Small packing plants stack cartons on pallets by hand, and the lifting injures people. They need a six-axis palletizing robot arm on its own pedestal, with a gripper for closed cartons and a short infeed roller conveyor. It takes single cartons from the plant's existing line and builds stacks on either side. The hall is dry, at 5 to 40 °C, with a C20/25 concrete floor. There is no room for a separate control cabinet. The line supplies the gate and carton sensor; the plant supplies the fence.

The maker is an ordinary machine builder with sheet-metal, welding, machining, painting and assembly shops. It can buy castings, forgings, mouldings, extrusions, gears, drives, pneumatics and electronics.

| Need | Target or limit |
|---|---|
| Yearly volume | 300 |
| Load on the tool flange, gripper included | 25 kg |
| Reach, slewing axis to wrist centre | 1,805 mm |
| Cartons | 300 × 200 mm to 6 kg; 400 × 300 mm to 15 kg; up to 300 mm high |
| Stack | 1,200 × 800 mm pallet, long side beside the stand; up to 1,600 mm high |
| Slewing | ±180°, at least 90°/s |
| Tool mounting | ISO 9409-1-50-4-M6 |
| Height of the plant's line | 680 mm |
| Floor area of the stand, feet included | at most 1,150 × 1,000 mm |
| Mass of the whole set | at most 600 kg |
| Electricity | 220 V, 50 Hz, 7.7 kW |
| Compressed air | 0.5 to 0.8 MPa |
| Stop or power failure | carton stays held |
| Air failure | carton held for at least 2 s |

The designer's answer:

## What the stack asks of the arm

The hardest reach is over a finished stack. A 300 mm carton must clear 1,600 mm. The gripper adds 95 mm and the wrist 140 mm, so the wrist centre rises to 2,135 mm. With the pallet centred beside the slewing axis and its inner edge 500 mm away, the farthest centre is that of a 300 × 200 mm carton, at √(1,200² + 450²) = 1,282 mm.

I set the shoulder 115 mm forward of the slewing axis, with 845 mm to the elbow. The forearm is 835 mm long and offset by 130 mm, which makes 845 mm to the wrist. The sum is the required 1,805 mm.

| Choice | Alternative | Why it loses |
|---|---|---|
| Arm 1,000 mm above the floor | Arm bolted to the floor | Its shoulder would be at 380 mm. The wrist must be 1,755 mm higher, but the links reach 1,690 mm |
| Platform anchored to the floor | Ballast | An estimated 1.6 kN lifts each of two feet in a hard stop. Ballast at mid-platform would need 2 × 1.6 × 872/436 = 6.4 kN, or 650 kg |
| Slewing motor beside a hollow axis | Motor on the axis | It blocks the cables' way, so they would need an outside loop for ±180° |
| Elbow motor at the elbow | Motor at the shoulder with a push rod | It saves only 6.8 × 9.81 × 0.845 = 56 N m at the shoulder and adds a rod and its joints |
| Vacuum from above | Side clamp | Two 400 mm cartons fill the pallet's 800 mm side and leave no room for a jaw |

On the pedestal the shoulder is at 1,380 mm. At the top of the stack the wrist still reaches 115 + √(1,690² − 755²) = 1,627 mm.

Each foot has two anchors, one on either side of its stud, which take 1.6/2 = 0.8 kN each. A single one would be pried with about 1.6 × 62/10 = 9.9 kN, of the 10 kN allowed. The inner anchor is drilled and tightened through a hole in deck and plate. The air tube crosses one of these holes and lifts aside.

## Six drives against their loads

Link masses are estimates: upper arm 25 kg, elbow and forearm 30 kg, wrist 11 kg. The worst static case is the arm straight out, with 25 kg centred 100 mm beyond the flange.

| Axis | Need | Reducer's rating / drive's peak limit | Motor torque × ratio |
|---|---|---|---|
| J1 | about 190 kg m²; 490 N m reaches full speed in 0.7 s | 490 / 1,225 N m | 7.7 × 130 = 1,001 N m |
| J2 | (25×0.42 + 30×1.05 + 11×1.75 + 25×1.93) × 9.81 = 1,070 N m | 1,225 / 2,450 N m | 11.5 × 141 = 1,620 N m |
| J3 | (30×0.2 + 11×0.9 + 25×1.08) × 9.81 = 420 N m | 495 / 990 N m | 4.8 × 125 = 600 N m |
| J4 | 25 × 9.81 × 0.24 = 59 N m, plus the wrist's own weight | 118 / 150 N m | 2.4 × 100 = 240 N m |
| J5 | the same, about 61 N m | 63 / 137 N m | 1.27 × 100 = 127 N m |
| J6 | about 0.6 kg m²; 34 N m reaches full speed in 0.1 s | 34 / 74 N m | 1.27 × 80 = 102 N m |

J1 to J3 use cycloidal reducers, whose main bearings also carry the links. J4 to J6 use strain-wave units. The J1 bearing sees about 1,200 N m of tilt at full reach and allows 1,764 N m. J2 therefore takes at least 0.6 s to come to speed there. An emergency stop gives about 2,600 of the 3,528 N m that the bearing takes for a moment.

The upper arm's 110 × 76 mm waist has 12 mm walls and a section modulus of about 100 cm³. Even J2's whole peak gives only 2,450/100 = 25 MPa, where sand-cast A356-T6 bears about 60 MPa in fatigue.

## Stopping an overrun without losing full rotation

A fixed stop would take away part of the ±180°. A tooth on the turret instead pushes a sliding dog, which meets a pad at ±182°. At full speed the arm and its load carry about 320 J. The aluminium tube behind the pad folds by 15 mm at an estimated 22 kN, which absorbs 330 J, and is then renewed. The motor and gears add some energy, so the fold has to be tested. If the drive still pushes at its 1,225 N m peak, the fold grows to about 320/(22 − 1.225/0.13) = 25 mm of the tube's 35; a tube that jams sooner must be made longer. Polyurethane buffers stop J2 and J3. J2's stands on an iron boss that is 56 mm thick at its root. One of 46 mm would see about 300 MPa in a full-torque collision; this one sees 300 × (46/56)³ = 166 MPa.

## Holding a carton smaller than the gripper

Two foam-faced bars span 334 × 570 mm. Small cartons leave holes open, so each hole has a 0.4 mm orifice. A 400 × 300 mm carton covers 90 slots of 304 mm². At an estimated 30 kPa they hold 820 N, or about 660 N with the carton turned. A hard stop needs about 27.7 N/kg, so 15 kg needs 415 N.

A centred 300 × 200 mm carton covers at least 30 slots. On the lowest air supply, 23 kPa gives 210 N, against 166 N for 6 kg. That is 1.27 times the need. The turned large carton may be lifted at the same 23 kPa, where its 4 × 19 = 76 slots give 531 N, or 531/415 = 1.28 times; porous board calls for 2. Before release the grip must rise until both have 2, which takes 2 × 166/(30 × 304) = 0.036 MPa, or 36 kPa, on the lowest air supply. The ejectors and orifices have to be worked out for that. A power cut, in which the brakes alone stop the arm, has to be tested too.

The suction valve is open without current. A 5-litre receiver gives an estimated 3 s after the air fails.

On the conveyor the guards rise 30 mm above the rollers as side guides, 418 mm apart, and the end cover rises as far as an end stop. Without them a carton could roll off onto someone's feet. The gripper comes down over them with 15 mm of foam, so the lowest carton, which the brief doesn't name, has to be at least 30 + 15 = 45 mm high. The line must still meter each carton, or the gripper could take hold of the next one too.

## Controls and cables inside the stand

The pedestal holds the drives. A fan draws about 130 m³/h, which 500 W of losses warm by 11 K. In a 40 °C hall that makes 51 °C, for which the drives and power supply have to be chosen or derated; a start at 5 °C, with stiff grease, has to be tested. Supply current is 7,700/220 = 35 A at a power factor of 1, and the breaker is 40 A. A single-phase rectifier draws more, so its current has to be worked out; above 40 A the supply module needs power-factor correction.

The harness rises through a 39 mm sleeve on J1. Half a turn over 0.72 m twists it by 250°/m, so it needs torsion cable rated for 360°/m. Two looms and an air tube pass inside the upper arm; the wrist's leads pass through J4. A category 1 stop brakes the axes, closes the brakes, then removes torque.

## Pieces for 300 sets a year

This volume suits sand patterns and laser-cut sheet, with no casting dies.

| Pieces | Material | Process and what it asks |
|---|---|---|
| Base, turret | ductile iron | sand cast; draft, machining stock |
| Upper arm, elbow, forearm, wrist housing and body, rear and side covers | aluminium A356 | sand cast; core openings closed by lids or neighbours |
| Connector box | aluminium A356 | sand cast, rim and back faced |
| Platform plate, beams, tubes, foot bosses | steel S235 | laser, bending, sawing, turning; welded |
| Pedestal, deck, dog cover, conveyor frame | stainless 304 | laser, bending, sawing, turning; punched louvres |
| Control panel, fan box, plug plate, arm lids | aluminium 5052-H32 | laser; fan box bent |
| J1 wheel, pinion | 42CrMo4 | turned, hobbed, teeth hardened |
| Stop segment, dog | 42CrMo4 | cut or milled, hardened |
| J1 sleeve, drive tube, trunnion, tool flange | steel C45 | turned |
| Bulkhead, motor plate, J4 sleeve, pulleys, adapter, gripper bridge, cross bars and end caps | aluminium 6061-T6 | turned, milled or sawn |
| Vacuum bars, crush tubes | aluminium 6063-T6 | extruded, sawn |
| Gripper pads, box gasket | foam | cut |
| Hose bracket, wrist lid | steel S235, DC01 | laser |
| Brake board | FR4 | circuit board |

Motors, reducers, bearings, belts, rollers, feet, valves and electrical units are bought.

## Building it, and getting back in

1. Weld and anchor the platform, then bolt on the pedestal and base.
2. Lower the turret with its J1 reducer. Its carrier screws, on a 120 mm circle, are reached through a 160 mm hatch below.
3. Close the hatch and fit the controls. Then add the J1 motor, shoulder drive, upper arm, elbow, forearm and wrist.
4. Pull the finished harness up from the base and close the divisible glands round it. Then close the covers and hang the door.
5. Fit the gripper and stand the conveyor in front of the platform, with its end over the deck.

Covers give access to both belts and the wrist plugs. The crush tubes lie under one plate.

## Check against the brief

| Target | Verdict |
|---|---|
| 300 a year | Processes suit it; not costed |
| 25 kg | Not shown yet: with its centre 100 mm beyond the flange, J5 needs an estimated 61 of its 63 N m, so the wrist must be weighed; dynamics to be tested |
| Reach 1,805 mm | Met: 1,805 mm |
| Cartons | Not met until the grip is twice the need: an estimated 210 N against 166 N, and 531 N against 415 N; to be tested |
| Stack | Met for reach: 1,627 against 1,282 mm; full path to be tested |
| Slewing | Met: ±180°, 104°/s at 2,253 rpm |
| Tool mounting | Met: four M6 on a 50 mm circle, 31.5 mm recess, 6 mm dowel hole |
| Line at 680 mm | Met: rollers at 679 mm, on adjustable feet |
| Floor area | Met: 1,002 × 894 mm over the feet; at most 1,081 mm long with the overhanging air tube |
| 600 kg | Met: 515 kg estimated |
| 220 V, 7.7 kW | To be tested: motor ratings total 8.05 kW, but not all work fully at once; if the cycle draws over 7.7 kW, the controller must slow it |
| Air 0.5 to 0.8 MPa | To be tested at 0.5 MPa, where the vacuum is an estimate |
| Held on stop or power failure | Not met until then: the suction valve rests open, but the estimated grip in a hard stop is under twice the need; to be tested |
| Held 2 s without air | To be tested: 3 s estimated |

I accept only the last of these weak spots; the first two stay open:

- J5 has almost no static reserve with the tool level. Tall cartons travel with the tool pointing down. If the weighed wrist brings the need above 63 N m, J5 must get a larger reducer.
- The J2 buffer's iron boss sees about 166 MPa in a full-torque collision and needs a test.
- Many short edges and small holes need deburring by hand.

The model doesn't have the stronger grip yet.

design.py (build123d, millimetres) builds the pieces and their assembly, and ends with product, the parts list, where each made piece names the folder of its shop programs. Its other words: bodies: what moves as one, the first standing still; joins: how the copies of a body hold; joints: a tree, each at 0 in the pose drawn; stops: copies that meet at the end of a range; couples: gears, screws, belts and cables; followers: pushed along until they touch; cables: drawn only; order: each copy with the way it comes from, and how far; show: about six seconds of the product at work; stands: false if it is held, hung or bolted down; mounted: what a wall, door or bench holds; pushed: stays until it is moved on; yearly: how many are made in a year; spec: the ratings, loads, sizes and flows of such a product; drives: what moves each axis; tools: tool points with their payload. Part 1 of 6:

FILE: design.py
"""Six-axis palletizing robot, 25 kg at 1805 mm, with its pedestal, vacuum gripper and infeed conveyor."""

import math
from functools import cache
from typing import NamedTuple

from build123d import *


# ---------------------------------------------------------------- features that all pieces use

DRAFT = math.tan(math.radians(1.5))
STOCK = 3  # on the machined faces of castings
PRESS, SLIDE, DOWEL_PRESS = 0.025, 0.03, 0.02  # a bearing's outer ring is pressed against a shoulder (N7, so its clearance is C3), its inner ring slides on and is bonded; a ring that floats only slides
SPIGOT_PLAY = 0.12
PITCH = {3: 0.5, 4: 0.7, 5: 0.8, 6: 1, 8: 1.25, 10: 1.5, 12: 1.75, 16: 2, 20: 2.5, 24: 3}
CLEAR = {3: 3.4, 4: 4.5, 5: 5.5, 6: 6.6, 8: 9, 10: 11, 12: 13.5, 16: 17.5}
HEAD = {3: 5.5, 4: 7, 5: 8.5, 6: 10, 8: 13, 10: 16, 12: 18, 16: 24, 20: 30}
SINK = {3: 6.5, 4: 8.5, 5: 9.5, 6: 11, 8: 14.5, 10: 17.5, 16: 26}
SOCKET = {3: 2.5, 4: 3, 5: 4, 6: 5, 8: 6, 10: 8, 12: 10, 16: 14, 20: 17}
NUTS = {4: (7, 3.2), 5: (8, 4.7), 6: (10, 5.2), 16: (24, 14.8), 24: (36, 21.5)}  # ISO 4032: flats, height
KEYS = {14: (5, 2), 16: (5, 2), 19: (6, 2.5), 22: (6, 2.5), 28: (8, 3)}  # DIN 6885: width, height over the shaft
WASHERS = {6: (12, 1.6), 8: (16, 1.6), 10: (20, 2)}  # hardened and captive, ISO 10644: diameter, thickness
MARK = 2  # width and depth of the notches that line up at the zero of an axis
WAYS = {"+x": (1, 0, 0), "-x": (-1, 0, 0), "+y": (0, 1, 0), "-y": (0, -1, 0), "+z": (0, 0, 1), "-z": (0, 0, -1)}
CUT = Mode.SUBTRACT


def point(axis, level, at=(0, 0)):
    """The point at that level along an axis; at gives the other two coordinates in the order x, y, z."""
    return {"x": (level, *at), "y": (at[0], level, at[1]), "z": (*at, level)}[axis[-1]]


def across(axis, level):
    return {"x": Plane.YZ.offset(level), "y": Plane.XZ.offset(-level), "z": Plane.XY.offset(level)}[axis]


def facing(way, level, at=(0, 0), turn=0):
    """A place whose z looks that way."""
    return Location(Plane(point(way, level, at), (0, 1, 0) if way[1] == "x" else (1, 0, 0), WAYS[way])) * Rot(0, 0, turn)


def polar(r, angle, at=(0, 0)):
    return at[0] + r * math.cos(math.radians(angle)), at[1] + r * math.sin(math.radians(angle))


def circle_of(pcd, count, start=0, at=(0, 0)):
    return [polar(pcd / 2, start + 360 * k / count, at) for k in range(count)]


def corners(u, v, at=(0, 0)):
    return [(at[0] + a * u, at[1] + b * v) for a, b in ((-1, -1), (1, -1), (1, 1), (-1, 1))]


def rounded(u0, u1, v0, v1, r):
    return [(u0 + r, v0 + r, r), (u1 - r, v0 + r, r), (u1 - r, v1 - r, r), (u0 + r, v1 - r, r)]


def mirrored(half):
    """The circles of an outline that is symmetric about its first axis, from those below that axis."""
    return half + [(u, -v, r) for u, v, r in half[::-1] if v]


def outline(circles, inset=0):
    """Arcs and their tangents, anticlockwise round circles (u, v, r); r is negative in a hollow."""
    circles = [(Vector(u, v), r - inset) for u, v, r in circles]
    if len(circles) == 1:
        return Wire.make_circle(circles[0][1], Plane(circles[0][0]))
    pairs = list(zip(circles, circles[1:] + circles[:1]))
    normals = [math.atan2((q - p).Y, (q - p).X) - math.acos((r - s) / (q - p).length) for (p, r), (q, s) in pairs]
    on = lambda centre, r, a: centre + Vector(math.cos(a), math.sin(a)) * r
    edges = []
    for k, ((p, r), (q, s)) in enumerate(pairs):
        a, b = normals[k - 1], normals[k]
        sweep = (b - a) % math.tau if r > 0 else -((a - b) % math.tau)
        edges += [Edge.make_three_point_arc(on(p, r, a), on(p, r, a + sweep / 2), on(p, r, b)), Edge.make_line(on(p, r, b), on(q, s, b))]
    return Wire(edges)


def prism(circles, a, b, axis="z", inset=0):
    return Solid.extrude(across(axis, a) * Face(outline(circles, inset)), point(axis, b - a))


def wedge(points, a, b, axis="z"):
    return Solid.extrude(across(axis, a) * Face(Wire.make_polygon(points)), point(axis, b - a))


def drafted(circles, a, b, axis="z", edge=0, inset=0, top=None):
    """From the parting at a to b, narrowing by the draft or toward the outline top; the far edge is rounded."""
    far = outline(top, inset) if top else outline(circles, inset + DRAFT * abs(b - a))
    solid = Solid.make_loft([across(axis, a) * outline(circles, inset), across(axis, b) * far], ruled=True)
    rim = [e for e in solid.edges() if all(abs((e @ t).dot(Vector(point(axis, 1))) - b) < 1e-4 for t in (0, 0.5))]
    return solid.fillet(edge, rim) if edge else solid


def rod(d, a, b, at=(0, 0), axis="z"):
    return Solid.make_cylinder(d / 2, abs(b - a), Plane(point(axis, min(a, b), at), z_dir=point(axis, 1)))


def block(x0, x1, y0, y1, z0, z1):
    return Solid.make_box(x1 - x0, y1 - y0, z1 - z0, Plane((x0, y0, z0)))


def turned(profile):
    """A profile of (radius, z) revolved about z."""
    return Solid.revolve(Plane.XZ * Face(Wire.make_polygon(profile)), 360, Axis.Z)


def hexagon(flats, a, b):
    return wedge(circle_of(flats / math.cos(math.pi / 6), 6), a, b)


def torus(d, cord, z):
    return Solid.make_torus(d / 2, cord / 2, Plane.XY.offset(z))


def boss(d, a, b, at=(0, 0), axis="z"):
    add(rod(d, a, b, at, axis))


def bore(d, a, b, at=(0, 0), axis="z", lead=0):
    """A bore from its mouth at a to b, with a lead-in chamfer."""
    place = facing(("+" if b > a else "-") + axis, a, at)
    mouth = [(d / 2 + lead, 0), (d / 2, lead)] if lead else [(d / 2, 0)]
    add(place * turned([(0, 0), *mouth, (d / 2, abs(b - a)), (0, abs(b - a))]), mode=CUT)


def remove(*tools):
    for tool in tools:
        add(tool, mode=CUT)


def holes(d, a, b, points, axis="z"):
    add([rod(d, a, b, at, axis) for at in points], mode=CUT)


def dowel_holes(d, mouth, floor, points, axis="z"):
    """Blind and reamed; the drill goes a little deeper."""
    holes(d, mouth, floor, points, axis)
    holes(round(d - 0.2, 1), mouth, floor + math.copysign(0.5, floor - mouth), points, axis)


def keyway(shaft, a, b):
    width, height = KEYS[shaft]
    add(block(0, shaft / 2 + height + 0.3, -width / 2, width / 2, a, b), mode=CUT)


def mark(a, b, level, way):
    """A zero notch from a to b, in a face at that level which looks that way."""
    add(prism([(*a, MARK / 2), (*b, MARK / 2)], level, level - MARK * sum(WAYS[way]), way[1]), mode=CUT)


class Screws(NamedTuple):
    """A screwed joint: grip is the thickness under the heads, sunk the depth of their counterbores."""
    d: float
    length: float
    grip: float
    seats: list
    sunk: float = 0
    standard: str = "ISO4762"


def seats(way, level, points, frame=Location()):
    return [frame * facing(way, level, at) for at in points]


def clearance(joint, place=Location(), sink=None):
    """The joint's clearance holes, in a piece that stands at place."""
    hole = rod(CLEAR[joint.d], -joint.grip - 0.01, 0.01)
    tools = [hole, rod(sink or SINK[joint.d], 0, joint.sunk)] if joint.sunk else [hole]
    for tool in tools:
        add([place.inverse() * seat * tool for seat in joint.seats], mode=CUT)


def tap_hole(d, depth, above=0):
    """A blind thread, drilled two and a half pitches deeper."""
    core, end = round(d - PITCH[d] + 0.001, 1) / 2, -depth - math.ceil(2.5 * PITCH[d])
    return turned([(0, above), (d / 2, above), (d / 2, -depth), (core, -depth), (core, end), (0, end)])


def tapped(joint, place=Location(), through=0):
    """The joint's threads: blind, or through a wall of that thickness."""
    depth = joint.length - joint.grip + math.ceil(1.5 * PITCH[joint.d])
    tool = Pos(0, 0, -joint.grip) * (rod(joint.d, -through - 0.01, 0.01) if through else tap_hole(joint.d, depth, 0.01))
    add([place.inverse() * seat * tool for seat in joint.seats], mode=CUT)


def threads(joint, place=Location(), depth=None):
    """The same threads, as the data sheet of a bought unit lists them."""
    ends = (-joint.grip, -joint.grip - depth if depth else -joint.length - math.ceil(1.5 * PITCH[joint.d]))
    spans = [[[round(v, 3) for v in (place.inverse() * seat * Pos(0, 0, z)).position] for z in ends] for seat in joint.seats]
    return [{"male": False, "d": joint.d, "pitch": PITCH[joint.d], "from": a, "to": b} for a, b in spans]


def folded(path, t, r, a, b, axis):
    """Sheet of thickness t along the corners of its middle line, bent at inner radius r."""
    with BuildSketch() as section:
        with BuildLine() as line:
            FilletPolyline(*path, radius=r + t / 2)
            offset(amount=t / 2, side=Side.BOTH)
        make_face()
        for end, before in ((path[0], path[1]), (path[-1], path[-2])):  # square ends
            way = (Vector(end) - Vector(before)).normalized()
            with Locations(Vector(end) + way * t / 2):
                Rectangle(t, 1.5 * t, rotation=math.degrees(math.atan2(way.Y, way.X)), mode=CUT)
    return Solid.extrude(across(axis, a) * section.face(), point(axis, b - a))


# ---------------------------------------------------------------- axes, and the pose

BASE_Z = 1000  # mounting face of the arm
J2_AT = (-115, 380)  # x, z from the mounting face
UPPER_ARM = 845
ELBOW_OFFSET = 130
FOREARM = 835
FLANGE_Z = 140  # wrist centre to tool flange
J3_POSE, J5_POSE, J6_POSE = -23, -67, 0
RANGES = {"J1": (-180, 180), "J2": (-125, 90), "J3": (-77, 202), "J4": (-180, 180), "J5": (-125, 125), "J6": (-360, 360)}  # from the upper arm upright, the forearm level and the wrist straight

FLOOR = Location()
BASE = Pos(0, 0, BASE_Z)
SHOULDER = BASE * Pos(J2_AT[0], 0, J2_AT[1])
ELBOW = SHOULDER * Pos(0, 0, UPPER_ARM) * Rot(0, J3_POSE, 0)  # the forearm points along -x
WRIST = ELBOW * Pos(-FOREARM, 0, ELBOW_OFFSET)
HAND = WRIST * Rot(0, J5_POSE - 90, 0)  # z points to the tool
TOOL = HAND * Pos(0, 0, FLANGE_Z) * Rot(0, 0, J6_POSE)
CONVEYOR = Pos(-1264, -60, 0) * Rot(0, 0, 3)


# ---------------------------------------------------------------- bought drives

class Motor(NamedTuple):
    frame: float
    length: float
    flange: float
    pcd: float
    screw: float
    pilot: float
    shaft: float
    shaft_length: float
    cap: float
    cap_length: float
    ribs: int
    grams: tuple
    name: str


J1_MOTOR = Motor(130, 212, 14, 145, 8, 110, 22, 46, 84, 34, 0, (2850, 3600, 2350, 1400, 150, 150), "AC servo motor 220 V 2 kW, 7.7 N m, 2500 rpm, frame 130")
J2_MOTOR = Motor(150, 245, 16, 175, 10, 130, 28, 50, 76, 28, 24, (3750, 6100, 3650, 2200, 150, 150), "AC servo motor 220 V 3 kW, 11.5 N m, 2500 rpm, frame 150")
J3_MOTOR = Motor(110, 212, 12, 130, 8, 95, 19, 45, 76, 32, 24, (1550, 2600, 1500, 900, 100, 150), "AC servo motor 220 V 1.5 kW, 4.8 N m, 3000 rpm, frame 110")
J4_MOTOR = Motor(80, 140, 8, 90, 5, 70, 16, 35, 56, 24, 0, (950, 920, 730, 340, 60), "AC servo motor 220 V 750 W, 2.4 N m, 5000 rpm at most, frame 80")
WRIST_MOTOR = Motor(60, 114, 6, 70, 4, 50, 14, 30, 46, 20, 0, (460, 400, 400, 120, 20), "AC servo motor 220 V 400 W, 1.27 N m, 5000 rpm at most, frame 60")
PILOT_HEIGHT = 3


class Plug(NamedTuple):
    """A straight round plug, whose coupling nut screws onto the neck of an angled socket."""
    d: float
    thread: float
    neck: float
    length: float


POWER_PLUG, ENCODER_PLUG, ROUND_PLUG = Plug(26, 23, 8, 42), Plug(15, 12, 7, 34), Plug(21, 17, 7, 40)


class Cycloid(NamedTuple):
    """z = 0 is the seat of the case's flange; the output looks along z."""
    od: float
    flange: float
    pcd: float
    screw: float
    pilot: float
    back: float
    out_z: float
    out_d: float
    out_pcd: float
    out_screw: float
    cranks: float
    centre: float
    discs: tuple
    ratio: float
    grams: tuple
    name: str


J1_REDUCER = Cycloid(224, 20, 204, 8, 182, 30, 35, 140, 120, 10, 49, 46, (-16, 10), 52, (4050, 830, 37, 3, 4150, 2880, 620, 630), "cycloidal reducer, hollow, size 50C, 52 to 1, 490 N m")
J2_REDUCER = Cycloid(222, 20, 202, 10, 182, 28, 47, 144, 122, 10, 42, 30, (-14, 18), 141, (4100, 690, 32, 3, 5000, 2750, 965, 360), "cycloidal reducer, size 125N, 141 to 1, 1225 N m")
J3_REDUCER = Cycloid(170, 15, 156, 6, 140, 22, 38, 98, 80, 8, 30, 22, (-10, 14), 125, (2650, 400, 22, 2, 2300, 1600, 480, 260), "cycloidal reducer, size 170, 125 to 1, 495 N m")
CASE_SCREWS, CARRIER_SCREWS, RING_PINS, ECCENTRIC = 16, 12, 40, 1.2
CARRIER_DOWELS = {J2_REDUCER: (10, 24, -44), J3_REDUCER: (8, 20, -26)}  # diameter, length and x
DIAMOND_LAND, DIAMOND_WAIST = 0.25, 0.75  # of these pins' heads, as shares of the diameter


class Wave(NamedTuple):
    """z = 0 is the back of the housing's flange; the output looks along z."""
    od: float
    flange: float
    pcd: float
    count: int
    screw: float
    pilot: float
    back: float
    out_z: float
    out_d: float
    out_pcd: float
    out_screw: float
    centre: float
    in_d: float
    in_length: float
    ratio: float
    grams: tuple
    name: str


J4_REDUCER = Wave(147, 40, 128, 12, 5, 110, 18, 46, 96, 64, 6, 30, 52, 36, 80, (2650, 710, 940), "strain wave reducer, hollow unit 32, 80 to 1, 118 N m")
J5_REDUCER = Wave(104, 9, 94, 12, 4, 84, 7, 24, 64, 46, 6, 14, 35, 10, 80, (800, 290, 210), "strain wave reducer, flat unit 25 with input bearings, 80 to 1, 63 N m")
J6_REDUCER = Wave(94, 24, 82, 8, 4, 68, 9, 27, 58, 46, 5, 14, 26, 9, 80, (590, 245, 145), "strain wave reducer, unit 20, 80 to 1, 34 N m")
OUTPUT_SCREWS = 8
INPUT_BEARING, PILOT_BEARING, PULLEY_SPIGOT = (35, 44, 5), (10, 19, 5), 8  # a 6707 and a 6800 take the pull of the belt of J5

BELT_PITCH, BELT_WIDTH, BELT_LAND, BELT_BACK = 5, 9, 0.57, 1.1  # HTD 5M
SMALL_TEETH, LARGE_TEETH = 24, 30
GROOVE_DEPTH, GROOVE_R, GROOVE_TIP = 2.2, 1.6, 0.5  # for the 5M tooth, which is 2.06 high and R1.49, with R0.43 at its root
J4_BELT_TEETH, J5_BELT_TEETH = 52, 83
SMALL_R, LARGE_R = (n * BELT_PITCH / math.tau for n in (SMALL_TEETH, LARGE_TEETH))
PULLEY_HUB, PULLEY_RIM, PULLEY_FACE = 8, 1.5, 11
BELT_PLANE = PULLEY_HUB + PULLEY_RIM + PULLEY_FACE / 2  # from the end of a motor pulley's hub


def belt_centres(teeth):
    straight = (teeth - (SMALL_TEETH + LARGE_TEETH) / 2) * BELT_PITCH
    return (straight + math.sqrt(straight**2 - 8 * (LARGE_R - SMALL_R) ** 2)) / 4


def belt_phases(teeth):
    """The angles at which the large and the small pulley have a groove under a tooth of the belt."""
    slant = math.asin((LARGE_R - SMALL_R) / belt_centres(teeth))
    return 90 - math.degrees(slant), 90 - math.degrees(slant) + math.degrees(belt_centres(teeth) * math.cos(slant) / SMALL_R)


def motor_screws(m, place, length):
    return Screws(m.screw, length, m.flange, seats("-z", -m.flange, circle_of(m.pcd, 4, 45), place))


def case_screws(r, place, length, count=CASE_SCREWS):
    return Screws(r.screw, length, r.flange, seats("+z", r.flange, circle_of(r.pcd, count, 180 / count), place))


def output_screws(r, place, length, grip, sunk, count=CARRIER_SCREWS, standard="ISO4762"):
    return Screws(r.out_screw, length, grip, seats("+z", r.out_z + grip, circle_of(r.out_pcd, count, 180 / count), place), sunk, standard)


# ---------------------------------------------------------------- platform and pedestal

DECK_Z, DECK_T, PLATE_T = 195, 2, 15
PLATFORM = (-720, 230, -420, 420)
PLATE_Z = DECK_Z - DECK_T - PLATE_T
BEAM_W, BEAM_H, BEAM_WALL = 40, 80, 4
BEAM_X, BEAM_Y = (-575, 140), 395
NOTCH_X, NOTCH_W, NOTCH_H = -505, 46, 42
CROSS_X = (-140, 120)  # under the pedestal
FEET = corners(436, 382, (-240, 0))
FOOT_PLACES = [Pos(x, y) * Rot(0, 0, 180 * (y < 0)) for x, y in FEET]  # the first anchor hole of each looks outward
FOOT_BOSS_D, FOOT_THREAD = 60, 40
PLATFORM_FOOT, CONVEYOR_FOOT = (130, 24, 72, 165), (104, 16, 32, 290)  # base, stud, neck and height
ANCHORS_AT, ANCHOR, ANCHOR_SEAT = [(0, 52), (0, -52)], 12, 19  # two wedge anchors through each foot, 14 outside the deck and under a hole in it, so that drill and anchor go straight down
ANCHOR_WAYS = [tuple((place * Pos(*ANCHORS_AT[1])).position)[:2] for place in FOOT_PLACES]  # the holes over the inner anchors
ANCHOR_SLEEVE, FOOT_SWIVEL = 20, (18, 16)  # the anchor draws a steel sleeve onto the floor, past the pad; the stud turns in its dish
FOOT_COLLAR = (26, 6)  # keeps the stud captive in the dish, so that the anchor holds the platform down
RECEIVER, RECEIVER_AXIS, RECEIVER_PORT = (140, 380), 80, (110, 168)  # diameter and length; height; x and top of its port; behind the pedestal
RECEIVER_PLACE = Pos(-40, 348, DECK_Z)
RECEIVER_SCREWS = Screws(6, 16, 3 + DECK_T, seats("+z", 3, [(s * (RECEIVER[1] / 2 + 10), 0) for s in (-1, 1)], RECEIVER_PLACE))
DECK_SCREWS = Screws(5, 12, DECK_T, seats("+z", DECK_Z, [(x, y) for x in (-705, 215) for y in (-150, 150)] + [(-350, -360), (-350, 360)]), 0, "ISO7380")

SHELL_X, SHELL_Y, SHELL_T, SHELL_R, SHELL_LIP = 142, 270, 4, 12, 220
TOP_X, TOP_Y, TOP_T, FOOT_T = 157, 288, 20, 12
SHELL_H = BASE_Z - TOP_T - DECK_Z
GUSSET_L, GUSSET_H, GUSSET_T, GUSSET_Y = 162, 385, 12, 244
PEDESTAL_SCREWS = Screws(12, 30, FOOT_T + DECK_T, seats("+z", DECK_Z + FOOT_T, [(x, y) for x in (-85, 85) for y in (-220, -75, 75, 220)]))
HATCH_D, HATCH_LID, HATCH_PLACE = 160, (200, 2), facing("-z", BASE_Z - TOP_T)  # the way to the screws of J1; its lid keeps grease and water off the controls
HATCH_SCREWS = Screws(5, 10, HATCH_LID[1], seats("+z", HATCH_LID[1], circle_of(184, 4, 45), HATCH_PLACE), 0, "ISO7380")
LOUVRE_AT, LOUVRE_PANEL, LOUVRE_T = (17, 740), (220, 312), 1  # a panel of its own, as the wall is too thick for louvres
LOUVRE_L, LOUVRE_W, LOUVRE_H, LOUVRE_PITCH, LOUVRES = 190, 10, 4, 14, 20
LOUVRE_PLACE = facing("-y", -SHELL_Y, LOUVRE_AT)
LOUVRE_SCREWS = Screws(4, 5, LOUVRE_T, seats("+z", LOUVRE_T, corners(103, 149), LOUVRE_PLACE), 0, "ISO7380")
INLET, INLET_BRACE = (LOUVRE_L, LOUVRES * LOUVRE_PITCH), 18  # the wall is open behind all louvres, but for a cross that carries its shear
INLET_PLACE = facing("+y", SHELL_T - SHELL_Y, LOUVRE_AT)
FAN_BOX, FAN_BOX_T, FAN_SPACER, FAN_BOX_POSTS = (206, 318), 1.5, (4.3, 8, 25), corners(88, 149)
FILTER_MAT = (FAN_BOX[0], 300, 8)  # draws out under the fan box's side, toward the door; its notches catch on the spacers
FAN_BOX_D = FAN_SPACER[2] + FAN_BOX_T
FAN_BOX_PLACE = INLET_PLACE * Pos(0, 0, FAN_BOX_D)
FAN_BOX_SCREWS = Screws(4, 30, FAN_BOX_D, seats("+z", 0, FAN_BOX_POSTS, FAN_BOX_PLACE))
FAN_AT, FAN_T = (0, -50), 38
FAN_PLACE = FAN_BOX_PLACE * Pos(*FAN_AT)
FAN_HOLES, FAN_BORE = corners(52.5, 52.5), 114
FAN_FLANGE = 4.5
FAN_SCREWS = Screws(4, 12, FAN_FLANGE + FAN_BOX_T, seats("+z", FAN_FLANGE, FAN_HOLES, FAN_PLACE))
AIR_PLACE = facing("-y", -SHELL_Y, (76, 356))
AIR_INLET, AIR_OUT = -93, 42  # the elbow that enters the pedestal; the pipe's distance from the wall
AIR_STUB, PRESSURE_SWITCH = (13, 16), (40, 44)  # inside: diameter and length; length and height
PRESSURE_PLACE = AIR_PLACE * Pos(AIR_INLET, 0, -SHELL_T - 2)
CHECK_VALVE, CHECK_PLACE = (28, 22), PRESSURE_PLACE * Pos(0, 0, -PRESSURE_SWITCH[0])  # length, and reach of its two outlets
RECEIVER_GLAND = facing("+y", SHELL_Y, (RECEIVER_PLACE.position.X + RECEIVER_PORT[0], 460))
AIR_SCREWS = Screws(4, 8, 3, seats("+z", 3, [(-27, 32), (27, 32)], AIR_PLACE))

# the side away from the conveyor, and all that is inside
FRAME_X, FRAME_Y, DOOR_Z, DOOR_T = SHELL_X - SHELL_T, 250, 580, 2
OPENING, DOOR = (390, 580), (430, 620)
DOOR_PLACE = facing("+x", FRAME_X, (0, DOOR_Z))
DOOR_SCREWS = Screws(4, 6, DOOR_T, seats("+z", DOOR_T, [(-205, v) for v in (-290, 0, 290)], DOOR_PLACE), 0, "ISO7380")
HINGE_AT, HINGE_D, HINGE_L, HINGE_PIN = (SHELL_X + 5.5, 217.5), 10, 40, (5.5, 14)
HINGES = [Pos(*HINGE_AT, DOOR_Z + v) for v in (-220, 220)]
DOOR_VENTS = [(u, v) for u in (-110, 0, 110) for v in range(-270, -114, 14)]
STOP_AT, RELEASE_AT, SELECTOR_AT, ISOLATOR_AT = SWITCHES_AT = [(u, 240) for u in (-130, -45, 45, 130)]
SWITCH_HOLE, SWITCH_NOTCH = 22.5, (3.2, 13)  # IEC 60947-5-1, with the notch for a switch's lug: width, and reach from the centre
ISOLATOR_BODY = 60
ISOLATOR_SCREWS = Screws(4, 16, 6 + DOOR_T, seats("+z", 6 + DOOR_T, corners(24, 24, ISOLATOR_AT), DOOR_PLACE))
CLIP_EAR, CLIP_D = 28, 22  # the clips round the door's wires, and round the cables of the turret's motors
DOOR_CLIPS = [DOOR_PLACE * Pos(165, 60) * Rot(0, 180, 0), facing("-y", SHELL_Y - SHELL_T, (95, DOOR_Z + 60), 180)]  # on the door and on the wall
DOOR_LOOP = 200  # how far the wires hang between them
DOOR_CLIP_SCREWS = Screws(6, 12, DOOR_T + 2, seats("-z", -DOOR_T, [(CLIP_EAR, 0)], DOOR_CLIPS[0]), 0, "ISO7380")
WALL_CLIP_SCREWS = Screws(6, 12, SHELL_T + 2, seats("-z", -SHELL_T, [(CLIP_EAR, 0)], DOOR_CLIPS[1]), 0, "ISO7380")
WALL_GLANDS, WALL_AIR_GLAND = [(-15, 915), (60, 915), (170, 238)], (-110, 945)  # power, signals, mains
CELL_SOCKETS = {"pendant": (-150, 238), "fence": (-100, 238), "line": (-50, 238)}
POST_L, PANEL_T, PANEL = 20, 5, (370, 560)
PANEL_PLACE = facing("+x", SHELL_T - SHELL_X + POST_L, (0, DOOR_Z))
POSTS = corners(172, 267)
PANEL_SCREWS = Screws(6, 12, PANEL_T, seats("+z", PANEL_T, POSTS, PANEL_PLACE))
EAR_T = 3
DEVICES = {  # width, height, depth, and the places on the panel
    "Supply module": (70, 170, 175, [(-147, 165)]),
    "Large drive": (80, 170, 175, [(-55, 165), (42, 165), (139, 165)]),
    "Braking resistor": (30, 150, 60, []),  # on the far wall, by the air outlet
    "Small drive": (45, 150, 150, [(-162, -25), (-107, -25), (-52, -25)]),
    "Motion controller": (90, 150, 70, [(25, -25)]),
    "Safety relay": (45, 100, 110, [(95, -25)]),
    "Power supply": (60, 130, 115, [(153, -25)]),
    "Control breaker": (18, 85, 70, [(-172, -190)]),
    "Breaker": (36, 85, 70, [(-140, -190)]),
    "Mains filter": (55, 100, 50, [(-88, -190)]),
    "Contactor": (45, 80, 85, [(-32, -190), (16, -190)]),
}
DEVICE_SCREWS = Screws(4, 8, EAR_T, seats("+z", PANEL_T + EAR_T, [(u, v + s * (h / 2 + 6)) for w, h, d, places in DEVICES.values() for u, v in places for s in (-1, 1)], PANEL_PLACE))
RESISTOR_PLACE = facing("-y", SHELL_Y - SHELL_T, (10, 400))
RESISTOR_SCREWS = Screws(4, 8, EAR_T, seats("+z", EAR_T, [(0, s * (DEVICES["Braking resistor"][1] / 2 + 6)) for s in (-1, 1)], RESISTOR_PLACE))
BOARD, BOARD_T, BOARD_AT, SPACER_L = (130, 90), 1.6, (110, -190), 10
BOARD_HOLES = corners(BOARD[0] / 2 - 5, BOARD[1] / 2 - 5)
BOARD_TERMINALS = {"supply": (-50, -33), "outputs": (10, 33), "inputs": (10, -33)}
BOARD_PLACE = PANEL_PLACE * Pos(*BOARD_AT, PANEL_T + SPACER_L)
BOARD_SCREWS = Screws(3, 16, BOARD_T + SPACER_L, seats("+z", BOARD_T, BOARD_HOLES, BOARD_PLACE))
EARTH_AT, DOOR_STUD_AT, FRAME_STUD_AT = (20, -266), (165, 170), (100, 238)
EARTH_BAR, EARTH_WAYS = (130, 10, 12), [16 * k - 40 for k in range(6)]  # one way for each wire
EARTH_PLACE = PANEL_PLACE * Pos(*EARTH_AT, PANEL_T)
EARTH_SCREWS = Screws(5, 20, EARTH_BAR[2], seats("+z", EARTH_BAR[2], [(-58, 0), (58, 0)], EARTH_PLACE))

# ---------------------------------------------------------------- base and turret

BASE_FOOT, BASE_FOOT_T, BASE_BOLTS = 280, 15, 112
BASE_TOP, BASE_DECK, BASE_REAR, TUNNEL_TOP, BASE_MOUTH, TOP_FLAT = 128, 103, 190, 146, 170, 141
BASE_PLAN = mirrored([(-105, -48, 16), (-52, -108, 16), (68, -108, 16), (BASE_BOLTS, -BASE_BOLTS, -21), (150, -106, 14), (BASE_REAR - 8.5, -106, 14)])
BASE_CROWN, FACET_X = [(x, y, r - 3.5) for x, y, r in BASE_PLAN], -30  # the edge of each front facet leans back to there
BASE_CROWN[1], BASE_CROWN[-2] = ((FACET_X, y, r) for x, y, r in (BASE_CROWN[1], BASE_CROWN[-2]))
BASE_SCREWS = Screws(16, 35, BASE_FOOT_T, seats("+z", BASE_FOOT_T, corners(BASE_BOLTS, BASE_BOLTS)), 3)
BASE_DOWELS = [(-131, -70), (-131, 70)]
BOX_W, BOX_H, BOX_T, STANDOFF_L, BOX_GAP = 220, 134, 4, 50, 2
BOX_RIM, BOX_GASKET = rounded(-BOX_W / 2, BOX_W / 2, -BOX_H / 2, BOX_H / 2, 12), (7, 3)  # the gasket's width, and its thickness before it is squeezed to the gap
BOX_D = STANDOFF_L + BOX_T
BOX_PLACE = facing("+x", BASE_REAR + BOX_D, (0, 73))  # z = 0 is the outside of its back
BOX_DEPTH, BOX_STOCK = BOX_D - BOX_GAP, 2
BOX_RIM_PLACE = BOX_PLACE * Pos(0, 0, -BOX_DEPTH)
BOX_POSTS = corners(97, 52)
STANDOFFS = Screws(5, 8, 0, seats("+z", -BOX_D, BOX_POSTS, BOX_PLACE))
BOX_SCREWS = Screws(5, 10, BOX_T, seats("+z", 0, BOX_POSTS, BOX_PLACE))
PLUGS, PLUG_WINDOW = [(-15, 0), (60, 0)], (35, 86)
SOCKET_SCREWS = Screws(4, 12, 4 + BOX_T, seats("+z", 4, [p for at in PLUGS for p in corners(16, 51.5, at)], BOX_PLACE))
AIR_GLAND_AT, BATTERY_AT, BOX_STUD_AT = (-72, 42), (-72, -20), (22.5, 40)
BATTERY_SCREWS = Screws(4, 12, BOX_T, seats("+z", 0, [(BATTERY_AT[0] + u, BATTERY_AT[1]) for u in (-14, 14)], BOX_PLACE), 0, "ISO7380")
STUD_WALLS = (DOOR_T, SHELL_T, BOX_T)  # the earth studs of the door, the pedestal and the arm
EARTH_STUDS = Screws(5, 10, 0, [DOOR_PLACE * Pos(*DOOR_STUD_AT, DOOR_T), facing("+x", FRAME_X, FRAME_STUD_AT, -90), BASE * BOX_PLACE * Pos(*BOX_STUD_AT)], 0, "ISO7380")
BASE_FLOOR, HARNESS_D = 12, 32
HARNESS_CLAMP = facing("+z", BASE_FLOOR, (105, 0), -90)  # all lines are held here, before they rise through J1
HARNESS_CLAMP_SCREWS = Screws(6, 16, 7, seats("-z", -5, [(CLIP_EAR, 0)], HARNESS_CLAMP), BASE_FLOOR - 5)

J1_SEAT, SKIRT_D, TABLE_Z = 160, 228, (197, 255)
J1_PLACE = facing("-z", J1_SEAT)
CARRIER_Z = J1_SEAT - J1_REDUCER.out_z
J1_BOLTS = case_screws(J1_REDUCER, J1_PLACE, 35)
J1_CASE_SCREWS = J1_BOLTS._replace(seats=J1_BOLTS.seats[:5] + J1_BOLTS.seats[11:])
# The stop of J1: the tooth of a segment under the reducer slides a dog along its slot, against a polyurethane pad 2 degrees past either end of the range.
# An overrun at full speed and reach, 320 J, folds the tube behind that pad by 15 mm at 22 kN (31 at first), and the tube is renewed
SEGMENT_W, SEGMENT_T, SEGMENT_ARC, TOOTH_W, TOOTH_R = 20, 10, 56.25, 24, 138
SEGMENT_PLACE = facing("-z", J1_SEAT - J1_REDUCER.flange, turn=180)
SEGMENT_SEAT, HEAD_TRACK = 6, (16, 3.5)  # metal under its screws' heads; width and depth of their track in the base
SEGMENT_SCREWS = Screws(8, 45, J1_REDUCER.flange + SEGMENT_SEAT, [seat * Pos(0, 0, SEGMENT_SEAT) for seat in J1_BOLTS.seats[5:11]], SEGMENT_T - SEGMENT_SEAT)
DOG_X, DOG_Z, DOG, DOG_TRAVEL, DOG_PLAY = 161, 119, (30, 60, 26), 26, 0.4
DOG_NOSE = (46, 20, 10.5)  # reach from the middle, width, underside
CRUSH_TUBE, STOP_PAD = (20, 2, 35), (5, 6)  # side, wall and length; head and spigot
DOG_SLOT_Y = DOG[1] / 2 + DOG_TRAVEL + STOP_PAD[0] + CRUSH_TUBE[2]
DOG_PLACE = Pos(DOG_X, 0, DOG_Z)
DOG_SLOT = rounded(DOG_X - DOG[0] / 2, DOG_X + DOG[0] / 2, -DOG_SLOT_Y, DOG_SLOT_Y, 4.5)
NOSE_WAY = rounded(TOP_FLAT - 10, DOG_X, -64, 64, 9)
CRUSH_PLACES = [facing(way, s * DOG_SLOT_Y, (DOG_X, DOG_Z + CRUSH_TUBE[0] / 2)) for way, s in (("+y", -1), ("-y", 1))]
DOG_COVER, DOG_COVER_T, DOG_FLOOR = rounded(TOP_FLAT + 2, BASE_REAR - 1, -DOG_SLOT_Y - 6, DOG_SLOT_Y + 6, 3), 3, 108
DOG_COVER_SCREWS = Screws(5, 12, DOG_COVER_T, seats("+z", TUNNEL_TOP + DOG_COVER_T, [(183, -70), (183, 70)]), 0, "ISO7380")
BASE_MARK, TURRET_MARK = [(0, 112), (0, 123)], [(0, 111), (0, 117)]
J1_GREASE_AT, J1_GREASE_Z, J1_GREASE_Y = (0, 48), 114, 119  # in through the base and the carrier, out beside the pinion
BASE_PORT = facing("+y", J1_GREASE_Y, (J1_GREASE_AT[0], J1_GREASE_Z))
BASE_PORT_DEPTH, GREASE_WAY = J1_GREASE_Y - J1_GREASE_AT[1] + 5, 6
J1_CARRIER_SCREWS = output_screws(J1_REDUCER, J1_PLACE, 35, 21, 4)
MODULE, WHEEL_TEETH, PINION_TEETH, BACKLASH = 2, 85, 34, 0.1
WHEEL_Z, WHEEL_T, PINION_T, HUB_D, GEAR_ROOM = 208, 18, 26, 60, 230
J1_MOTOR_ANGLE = -20
J1_MOTOR_AT = polar(MODULE * (WHEEL_TEETH + PINION_TEETH) / 2, J1_MOTOR_ANGLE)
J1_MOTOR_PLACE = facing("-z", TABLE_Z[1], J1_MOTOR_AT, 90)
J1_MOTOR_SCREWS = motor_screws(J1_MOTOR, J1_MOTOR_PLACE, 25)
WHEEL_PLACE = Pos(0, 0, WHEEL_Z) * Rot(0, 0, J1_MOTOR_ANGLE)
WHEEL_SCREWS = Screws(5, 16, 11, seats("+z", 11, circle_of(74, 6), WHEEL_PLACE))
PINION_PLACE = J1_MOTOR_PLACE * Pos(0, 0, J1_MOTOR.shaft_length + 0.5 - PINION_T)
PINION_ROOM, PINION_FLOOR, WASHER_T = 78, 201, 3
PINION_SCREWS = Screws(6, 16, WASHER_T + 0.5, seats("+z", PINION_T + WASHER_T, [(0, 0)], PINION_PLACE), 0, "ISO7380")
SLEEVE_D, SLEEVE_BORE, SLEEVE_COLLAR, SLEEVE_Z = 45, 39, (66, 4), (100, 258)
COLLAR_PLAY = 0.3  # the collar lies this far under the rim of its recess, so that the carrier seats on the base alone
CABLE_BUSH = (37, 47, 16, 2)  # in each mouth of the sleeve, and slit, so that it goes in after the harness: bore, flange, length, thickness of the flange
BUSH_PLAY, BUSH_SLIT, BUSH_BARB, BUSH_GROOVE = 0.1, 3.5, (0.5, 3), (40.2, 4)  # its barb, height and length, snaps into a groove of the sleeve, diameter and width
J1_BEARING, J1_SHOULDER, J1_SEAL = (55, 72, 9), 68, (SLEEVE_D, 62, 8)  # the centre gear runs between two 6811, in the turret and in the carrier

DRUM_R, J2_MOTOR_Y, J2_SEAT, CHEEK_Y = 118, -25, 75, -85
TABLE_PLAN = [(0, 0, 122), (156, -88, 24), (160, 0, 24)]
WEB = [(-106, 216, 18), (-60, 216, 18), (-18, 280, -20), (*J2_AT, DRUM_R)]
CHEEK = [(-104, 217, 17), (-58, 217, 15), (-56, 263, 12), (*J2_AT, -102), (*polar(109.5, 100, J2_AT), 7), (*J2_AT, DRUM_R - 2)]
J2_PLACE = facing("+y", J2_SEAT, J2_AT)
J2_MOTOR_PLACE = facing("+y", J2_MOTOR_Y, J2_AT, 90)
J2_CASE_SCREWS = case_screws(J2_REDUCER, J2_PLACE, 35)
J2_MOTOR_SCREWS = motor_screws(J2_MOTOR, J2_MOTOR_PLACE, 35)
J2_GEAR_ROOM, J2_WALL_Y = 164, 4
TABLE_FLAT, J2_MOTOR_FLAT, J2_FLAT = 40, 200, (-250, 30, 266, 525)  # what is machined
TABLE_RECESS, RECESS_DEPTH = rounded(-75, 150, 213, 231, 6), 5
CHEEK_SLOT, SLOT_FLOOR = [(-54, J2_AT[1] - 26, 15), (-54, J2_AT[1] + 26, 15)], J2_AT[0] - 88
BLANK_SCREWS = Screws(5, 8, 0, seats("-y", -114.5, [(62, 242), (-15, 222), (75, 205)]), 8, "ISO7380")  # in the holes for the user's cable clips
CHEEK_SCREWS = Screws(6, 10, 0, seats("-y", CHEEK_Y + 2, [(-148, 265), (-110, 222)]), 2, "ISO7380")  # in the holes for the transport bracket
BUFFER_D, BUFFER_BUSH_D, BUFFER_L, BUFFER_Y, STOP_BOSS_R, J2_BOSS_R = 48, 32, 32, 128, 23, 30  # the stops of J2 and J3; the boss of J2 takes the harder blow
J2_STOP_AT = (-112, 234)  # the upper arm's side meets the buffer 2 degrees past the forward end of the range, and its ear 5 past the other
J2_STOP_SCREWS = Screws(16, 60, BUFFER_L, seats("+y", BUFFER_Y + BUFFER_L, [J2_STOP_AT]))
ZERO_PIN, J2_ZERO_Z, J3_ZERO_Z, ZERO_DEPTH = 8, 128, 98, 6  # at zero a pin passes from the turret into the upper arm, and another from this into the elbow
J2_ZERO_AT = (J2_AT[0], J2_AT[1] + J2_ZERO_Z)
ZERO_LUG = rounded(J2_AT[0] - 18, J2_AT[0] + 18, J2_ZERO_AT[1] - 25, J2_ZERO_AT[1] + 12, 6)
TURRET_PORTS = [facing("-x", J2_AT[0] - DRUM_R + 2, (25, J2_AT[1])), facing("-y", -112, (135, 242))]  # into J2, out of J1
PORT_DEPTHS, PORT_THREAD = (38, 42), 14
HOSE_D, HOSE_THREAD = 31, 40  # the bore of the clamps round both looms and the air tube
HOSE_PLACE, HOSE_OUT, HOSE_BRACKET_T = Pos(0, 0, TABLE_Z[1]) * Rot(0, 0, 47), 150, 4
HOSE_SCREWS = Screws(6, 16, HOSE_BRACKET_T, seats("+z", HOSE_BRACKET_T, [(108, -14), (108, 14)], HOSE_PLACE))
MOTOR_CLIP, MOTOR_CLIP_SEAT = Pos(-10, -98, 257.5), (50, 16)  # holds the cables of both motors; diameter and offset of its spot face
MOTOR_CLIP_SCREWS = Screws(6, 12, 2, seats("+z", 2, [(CLIP_EAR, 0)], MOTOR_CLIP))

# ---------------------------------------------------------------- upper arm

ARM_Y, ARM_PARTING, ARM_WALL = (130, 206), 168, 12
HUB_Y, OUTPUT_Y, HUB_WALL_Y, LID_Y, LID_T = 119, J2_SEAT + J2_REDUCER.out_z, 147, 209, 3
WAIST_Z, WAIST_W, WAIST_R = 530, 110, 2550
ARM_SIDE = [(0, 0, 108), (WAIST_W / 2 + WAIST_R, WAIST_Z, -WAIST_R), (0, UPPER_ARM, 73), (-WAIST_W / 2 - WAIST_R, WAIST_Z, -WAIST_R)]
ARM_HEAD = [(0, UPPER_ARM, 86), (-56, 752, 8), (56, 752, 8)]
ARM_LIDS = {"Shoulder lid": (0, 148, 180), "Elbow lid": (UPPER_ARM, 102, 134)}  # z, opening, diameter
ARM_WINDOW_Z, ARM_WINDOW, WINDOW_LID = 430, (40, 120), (72, 152)
J2_CARRIER_SCREWS = output_screws(J2_REDUCER, facing("+y", J2_SEAT), 40, 22, 6, standard="ISO10644")
J3_SEAT = OUTPUT_Y - J3_REDUCER.out_z
J3_CARRIER_SCREWS = output_screws(J3_REDUCER, facing("+y", J3_SEAT, (0, UPPER_ARM)), 35, 22, 6, standard="ISO10644")
J2_SINK, J3_SINK = 21, 17
ARM_DOWELS = [(*CARRIER_DOWELS[r][:2], (CARRIER_DOWELS[r][2], z)) for r, z in ((J2_REDUCER, 0), (J3_REDUCER, UPPER_ARM))]
EAR_ANGLE, EAR_Y = 16, 134  # the ear's flat side is radial
ARM_EAR = [(80, 6, 6), (154, 6, 6), (148, 26, 8), (100, 100, 8)]
ZERO_EAR = [(0, UPPER_ARM + J3_ZERO_Z, 13), (0, UPPER_ARM + 70, 24)]
ARM_GROOVE, ARM_PORT = (8, 4, 50), facing("+x", 105, (139, 0))  # the grease leaves J2 by its centre and this groove: width, depth, length
ARM_PORT_DEPTH = ARM_PORT.position.X - ARM_GROOVE[2] + 5
LID_PLACES = {name: facing("+y", LID_Y, (0, z)) for name, (z, opening, d) in ARM_LIDS.items()} | {"Window lid": facing("+y", LID_Y, (0, ARM_WINDOW_Z))}
LID_HOLES = {name: circle_of((opening + d) / 2, 6) for name, (z, opening, d) in ARM_LIDS.items()} | {"Window lid": corners(28, 45)}
LID_SCREWS = Screws(5, 10, LID_T, [seat for name in LID_PLACES for seat in seats("+z", LID_T, LID_HOLES[name], LID_PLACES[name])], 0, "ISO7380")
BREATHER_PLACE = facing("+x", 77, (ARM_PARTING + 4, UPPER_ARM - 30))
BREATHER_DEPTH = 28  # into the arm's hollow, which lids and glands shut; the grease rooms run sealed

# ---------------------------------------------------------------- elbow and forearm


class Cover(NamedTuple):
    """Its outlines at the rim and at the top; each screw has its place and the angle at which its notch opens."""
    rim: list
    top: list
    height: float
    edge: float
    seat: float
    screws: list
    crown: list = []  # the outline of a raised panel on its top


ELBOW_FRONT, ELBOW_REAR, ELBOW_WALL, ELBOW_SILL = -174, 40, 7, (84, 97)
ELBOW_DRUM_R, ELBOW_RIM_Y, J3_MOTOR_Y, ELBOW_FAR, J3_RECESS, J3_GEAR_ROOM = 92, -62, -10, 112, 174, 108
ELBOW_TOP = (0, ELBOW_OFFSET + 2, 73)
ELBOW_SECTIONS = {  # circles in y, z
    ELBOW_FRONT - 6: [(-32, 48, 22), (0, 62, 40), (44, 48, 22), (54, 152, 22), ELBOW_TOP],
    -135: [(-36, 45, 22), (0, 59, 40), (78, 47, 22), (80, 170, 22), ELBOW_TOP],
    -108: [(-38, 44, 22), (0, 58, 40), (ELBOW_FAR - 22, 46, 22), (ELBOW_FAR - 22, 178, 22), ELBOW_TOP],
    ELBOW_REAR + 7: [(-38, 44, 22), (0, 58, 40), (ELBOW_FAR - 22, 46, 22), (ELBOW_FAR - 22, 178, 22), ELBOW_TOP],
}
J3_PLACE = facing("+y", J3_SEAT)
J3_MOTOR_PLACE = facing("+y", J3_MOTOR_Y, (0, 0), 90)
J3_CASE_SCREWS = case_screws(J3_REDUCER, J3_PLACE, 25)
J3_MOTOR_SCREWS = motor_screws(J3_MOTOR, J3_MOTOR_PLACE, 25)
J3_STOP_AT = polar(141, 152.5)  # either side of the upper arm meets this buffer 2 degrees past the range
J3_STOP_SCREWS = Screws(16, 60, BUFFER_L, seats("+y", BUFFER_Y + BUFFER_L, [J3_STOP_AT]))
ELBOW_PORTS = [facing("-z", 2 - ELBOW_DRUM_R, (0, 35)), facing("+x", ELBOW_DRUM_R - 2, (35, 0))]
ELBOW_PORT_DEPTH, J3_MOTOR_FLAT, J3_WALL_Y = 30, 152, 14
VALVE_X, VALVE_Z = -92, 208
VALVE_PLACE = facing("+z", VALVE_Z, (VALVE_X, 0))
VALVE_SCREWS = Screws(4, 10, 4, seats("+z", 4, [(-34, 0), (34, 0)], VALVE_PLACE))
LOOM_CLIP_AT = (-20, 95)
LOOM_CLIP = facing("+z", VALVE_Z, LOOM_CLIP_AT, -90)

LOOM_CLIP_SCREWS = Screws(6, 10, 2, seats("+z", 2, [(CLIP_EAR, 0)], LOOM_CLIP))
J4_AXIS = (0, ELBOW_OFFSET)
J4_BELT_ANGLE = 9
J4_MOTOR_AT = polar(belt_centres(J4_BELT_TEETH), J4_BELT_ANGLE, J4_AXIS)
J4_MOTOR_PLACE = facing("+x", ELBOW_REAR, J4_MOTOR_AT)
BULKHEAD_T, BULKHEAD_PLACE = 10, facing("+x", ELBOW_REAR)
BULKHEAD = [(-56, 98, 13), (99, 98, 13), (ELBOW_FAR - 22, 178, 22), (0, 150, 55), (-27, 140, 46)]
BULKHEAD_BOSSES = [(-45, 90.5), (85, 90.5), (45, 192), (-40, 180)]
BULKHEAD_SCREWS = Screws(5, 16, 4.5, seats("+z", 4.5, BULKHEAD_BOSSES, BULKHEAD_PLACE), 6)
BULKHEAD_DOWELS, SMALL_DOWEL = [(-25, 91), (68, 91)], (5, 16)  # they centre the bearing on the axis of J4
DOWEL_SLOT = SMALL_DOWEL[0] + SLIDE  # the second dowel of a pair meets a slot of this width, which points at the first
J4_MOTOR_SCREWS = Screws(5, 16, BULKHEAD_T, seats("+z", BULKHEAD_T, circle_of(J4_MOTOR.pcd, 4, 45), J4_MOTOR_PLACE))
BULKHEAD_WAY, PULLEY_WAY, SLOT_PLAY = (-41, 134, 28), 46, 2
J4_BEARING, J4_BELT_X = (35, 47, 7), 67
J4_FLOAT = (BULKHEAD_T - J4_BEARING[2]) / 2  # the reducer alone places the drive tube along its axis; this bearing's outer ring slides so far each way in a plain bore
J4_BEARING_PLACE = facing("+x", ELBOW_REAR + J4_FLOAT, J4_AXIS)
REAR_COVER_PLACE, COVER_WALL, NOTCH_R, CROWN_H = facing("+x", ELBOW_REAR + BULKHEAD_T), 4, 5.2, 2.5
REAR_COVER = Cover(BULKHEAD, [(-48, 108, 13), (88, 108, 13), (80, 164, 18), (0, 146, 38), (-27, 138, 36)], 56, 9, 5, [((-61, 106), 185), ((15, 92), 270), ((105, 140), 0), ((0, 197.5), 90)])
REAR_COVER_SCREWS = Screws(4, 14, REAR_COVER.seat, seats("+z", REAR_COVER.seat, [at for at, out in REAR_COVER.screws], REAR_COVER_PLACE), 0.6)
ROUND_HOLE, REAR_THREAD = 20.4, 16
REAR_SOCKETS = [(34 * k, ELBOW_OFFSET) for k in (-1, 1, 2, 0)]  # power and brake of J4, J5 and J6; their encoders
WRIST_LENGTH = 194  # wrist centre to the output of J4
J4_SEAT = WRIST_LENGTH + J4_REDUCER.out_z - FOREARM
J4_PLACE = facing("-x", J4_SEAT, J4_AXIS)
J4_CASE_SCREWS = case_screws(J4_REDUCER, J4_PLACE, 50, J4_REDUCER.count)
FOREARM_PLACE = facing("-x", ELBOW_FRONT, J4_AXIS)  # z runs toward the wrist, y down
FOREARM_L, FOREARM_R, FOREARM_WALL, COLLAR_R, FLANGE_T, SPIGOT = ELBOW_FRONT - J4_SEAT, 55, 6, 70, 12, (106, 4)
FOREARM_BOLTS, DRIVER_WAY = [polar(63, 30 - 30 * k) for k in range(9)], (7, 54)  # a hole in the front collar lets the driver through to each screw
FOREARM_SCREWS = Screws(6, 25, FLANGE_T, seats("+z", FLANGE_T, FOREARM_BOLTS, FOREARM_PLACE))
FOREARM_MARK = [(0, -COLLAR_R + 4), (0, -COLLAR_R - 2)]
FACING_CUTTER, FACING_ARC = (56.5, 63, 8), (-213, 33)  # inner radius, diameter and width of the cut under these heads
DRIVE_TUBE_D, DRIVE_TUBE_BORE, DRIVE_SOCKET = 36, 30, 18
DRIVE_TUBE_X = (J4_SEAT + J4_REDUCER.in_length - DRIVE_SOCKET, J4_BELT_X + 6)
J4_PULLEY_PLACE, PULLEY_SET_Z = facing("+x", ELBOW_REAR + BULKHEAD_T, J4_AXIS), 6.5
TUBE_FLAT_R, TUBE_FLAT_W, FLAT_ANGLES = 16.7, 8, (90, 180)  # under the set screws at both ends of the drive tube
TUBE_FLATS = (DRIVE_SOCKET / 2, ELBOW_REAR + BULKHEAD_T + PULLEY_SET_Z - DRIVE_TUBE_X[0])
J4_SLEEVE, SLEEVE_JOURNAL, SLEEVE_BEARING = (26, 22), 12, (25, 32, 4)  # keeps the wrist's cables off the drive tube
SLEEVE_FLOAT, SLEEVE_COAT = 1, 0.03  # the sleeve grows more than the steel tube round it, so its hard-anodised rear journal slides in the bearing, with grease
J4_SLEEVE_X = (WRIST_LENGTH - SLEEVE_JOURNAL - FOREARM, DRIVE_TUBE_X[1] + SLEEVE_JOURNAL - SLEEVE_BEARING[2] - SLEEVE_FLOAT)
SLEEVE_BEARING_PLACE = facing("-x", DRIVE_TUBE_X[1], J4_AXIS)

# ---------------------------------------------------------------- wrist

FORK_R, FORK_GAP, FORK_Y, POCKET_Y, CROTCH_X, CROTCH_WINDOW = 58, 49, 66, 57, 102, 84
POCKET = mirrored([(0, 0, 52.5), (66, -66, -28), (132, 0, 48)])
J4_OUTPUT_SCREWS = output_screws(J4_REDUCER, facing("-x", WRIST_LENGTH + J4_REDUCER.out_z), 20, 10, 7, OUTPUT_SCREWS, "ISO10644")
J4_OUTPUT_SINK = 18
HEAD_RELIEF = (112, WRIST_LENGTH - 1.5)  # diameter and level of the step that clears the heads of the reducer's screws
WRIST_MARK, FORK_MARK, BODY_MARK = [(0, 59), (0, 67)], [(FORK_GAP - 2, 0), (FORK_Y + 2, 0)], [(0, 54), (0, 76)]
PLUG_NOTCH = (14, 46)  # over the motor of J5, for its leads
MOTOR_WAY, MOTOR_WAY_R, MOTOR_WAY_DEPTH = 33, 7, 12  # milled round the flange of each wrist motor: half width, corner, depth
J5_PLACE = facing("-y", POCKET_Y + J5_REDUCER.flange)
J5_CASE_SCREWS = Screws(4, 16, J5_REDUCER.flange, seats("-z", 0, circle_of(J5_REDUCER.pcd, J5_REDUCER.count, 15), J5_PLACE))
J5_MOTOR_X = belt_centres(J5_BELT_TEETH)
J5_MOTOR_PLACE, MOTOR_PLATE_T = facing("+y", POCKET_Y, (J5_MOTOR_X, 0)), 6
J5_MOTOR_SCREWS = motor_screws(WRIST_MOTOR, J5_MOTOR_PLACE, 12)
MOTOR_PLATE = mirrored([(-31, -27, 6), (-14, -37, 7), (4, -37, 7), (23, -23, 6.5), (30, 0, 7)])
MOTOR_PLATE_SCREWS = Screws(4, 14, MOTOR_PLATE_T, seats("+z", MOTOR_PLATE_T, corners(7, 38, (-5, 0)), J5_MOTOR_PLACE))
J5_INPUT_Y = POCKET_Y + J5_REDUCER.flange + J5_REDUCER.in_length
J5_BELT_Y, J5_PULLEY_T = J5_INPUT_Y + 5.5, 11.5
J5_PULLEY_PLACE = facing("+y", J5_INPUT_Y, (0, 0), belt_phases(J5_BELT_TEETH)[0])
J5_PULLEY_SCREWS = Screws(4, 14, 7, seats("+z", 7, circle_of(25, 4), J5_PULLEY_PLACE), 4.5)
SIDE_COVER = Cover(mirrored([(0, 0, 57), (160, -26, 28)]), mirrored([(0, 0, 49), (136, -4, 36)]), 29, 12, 5, [((x, s * z), s * out) for x, z, out in ((66, 48, 90), (172, 36, 45)) for s in (-1, 1)],
                   [(0, 0, 38), (97, 0, 31)])
SIDE_COVER_PLACES = [facing("+y", FORK_Y), facing("-y", -FORK_Y)]
COVER_RELIEF = (104, 5.5)  # bored, to clear the heads of the reducer's screws
SIDE_COVER_SCREWS = Screws(4, 12, SIDE_COVER.seat, [seat for place in SIDE_COVER_PLACES for seat in seats("+z", SIDE_COVER.seat, [at for at, out in SIDE_COVER.screws], place)], 0.6)
CROTCH_PLACE, CROTCH_LID = facing("-x", CROTCH_X), (92, 98, 2)
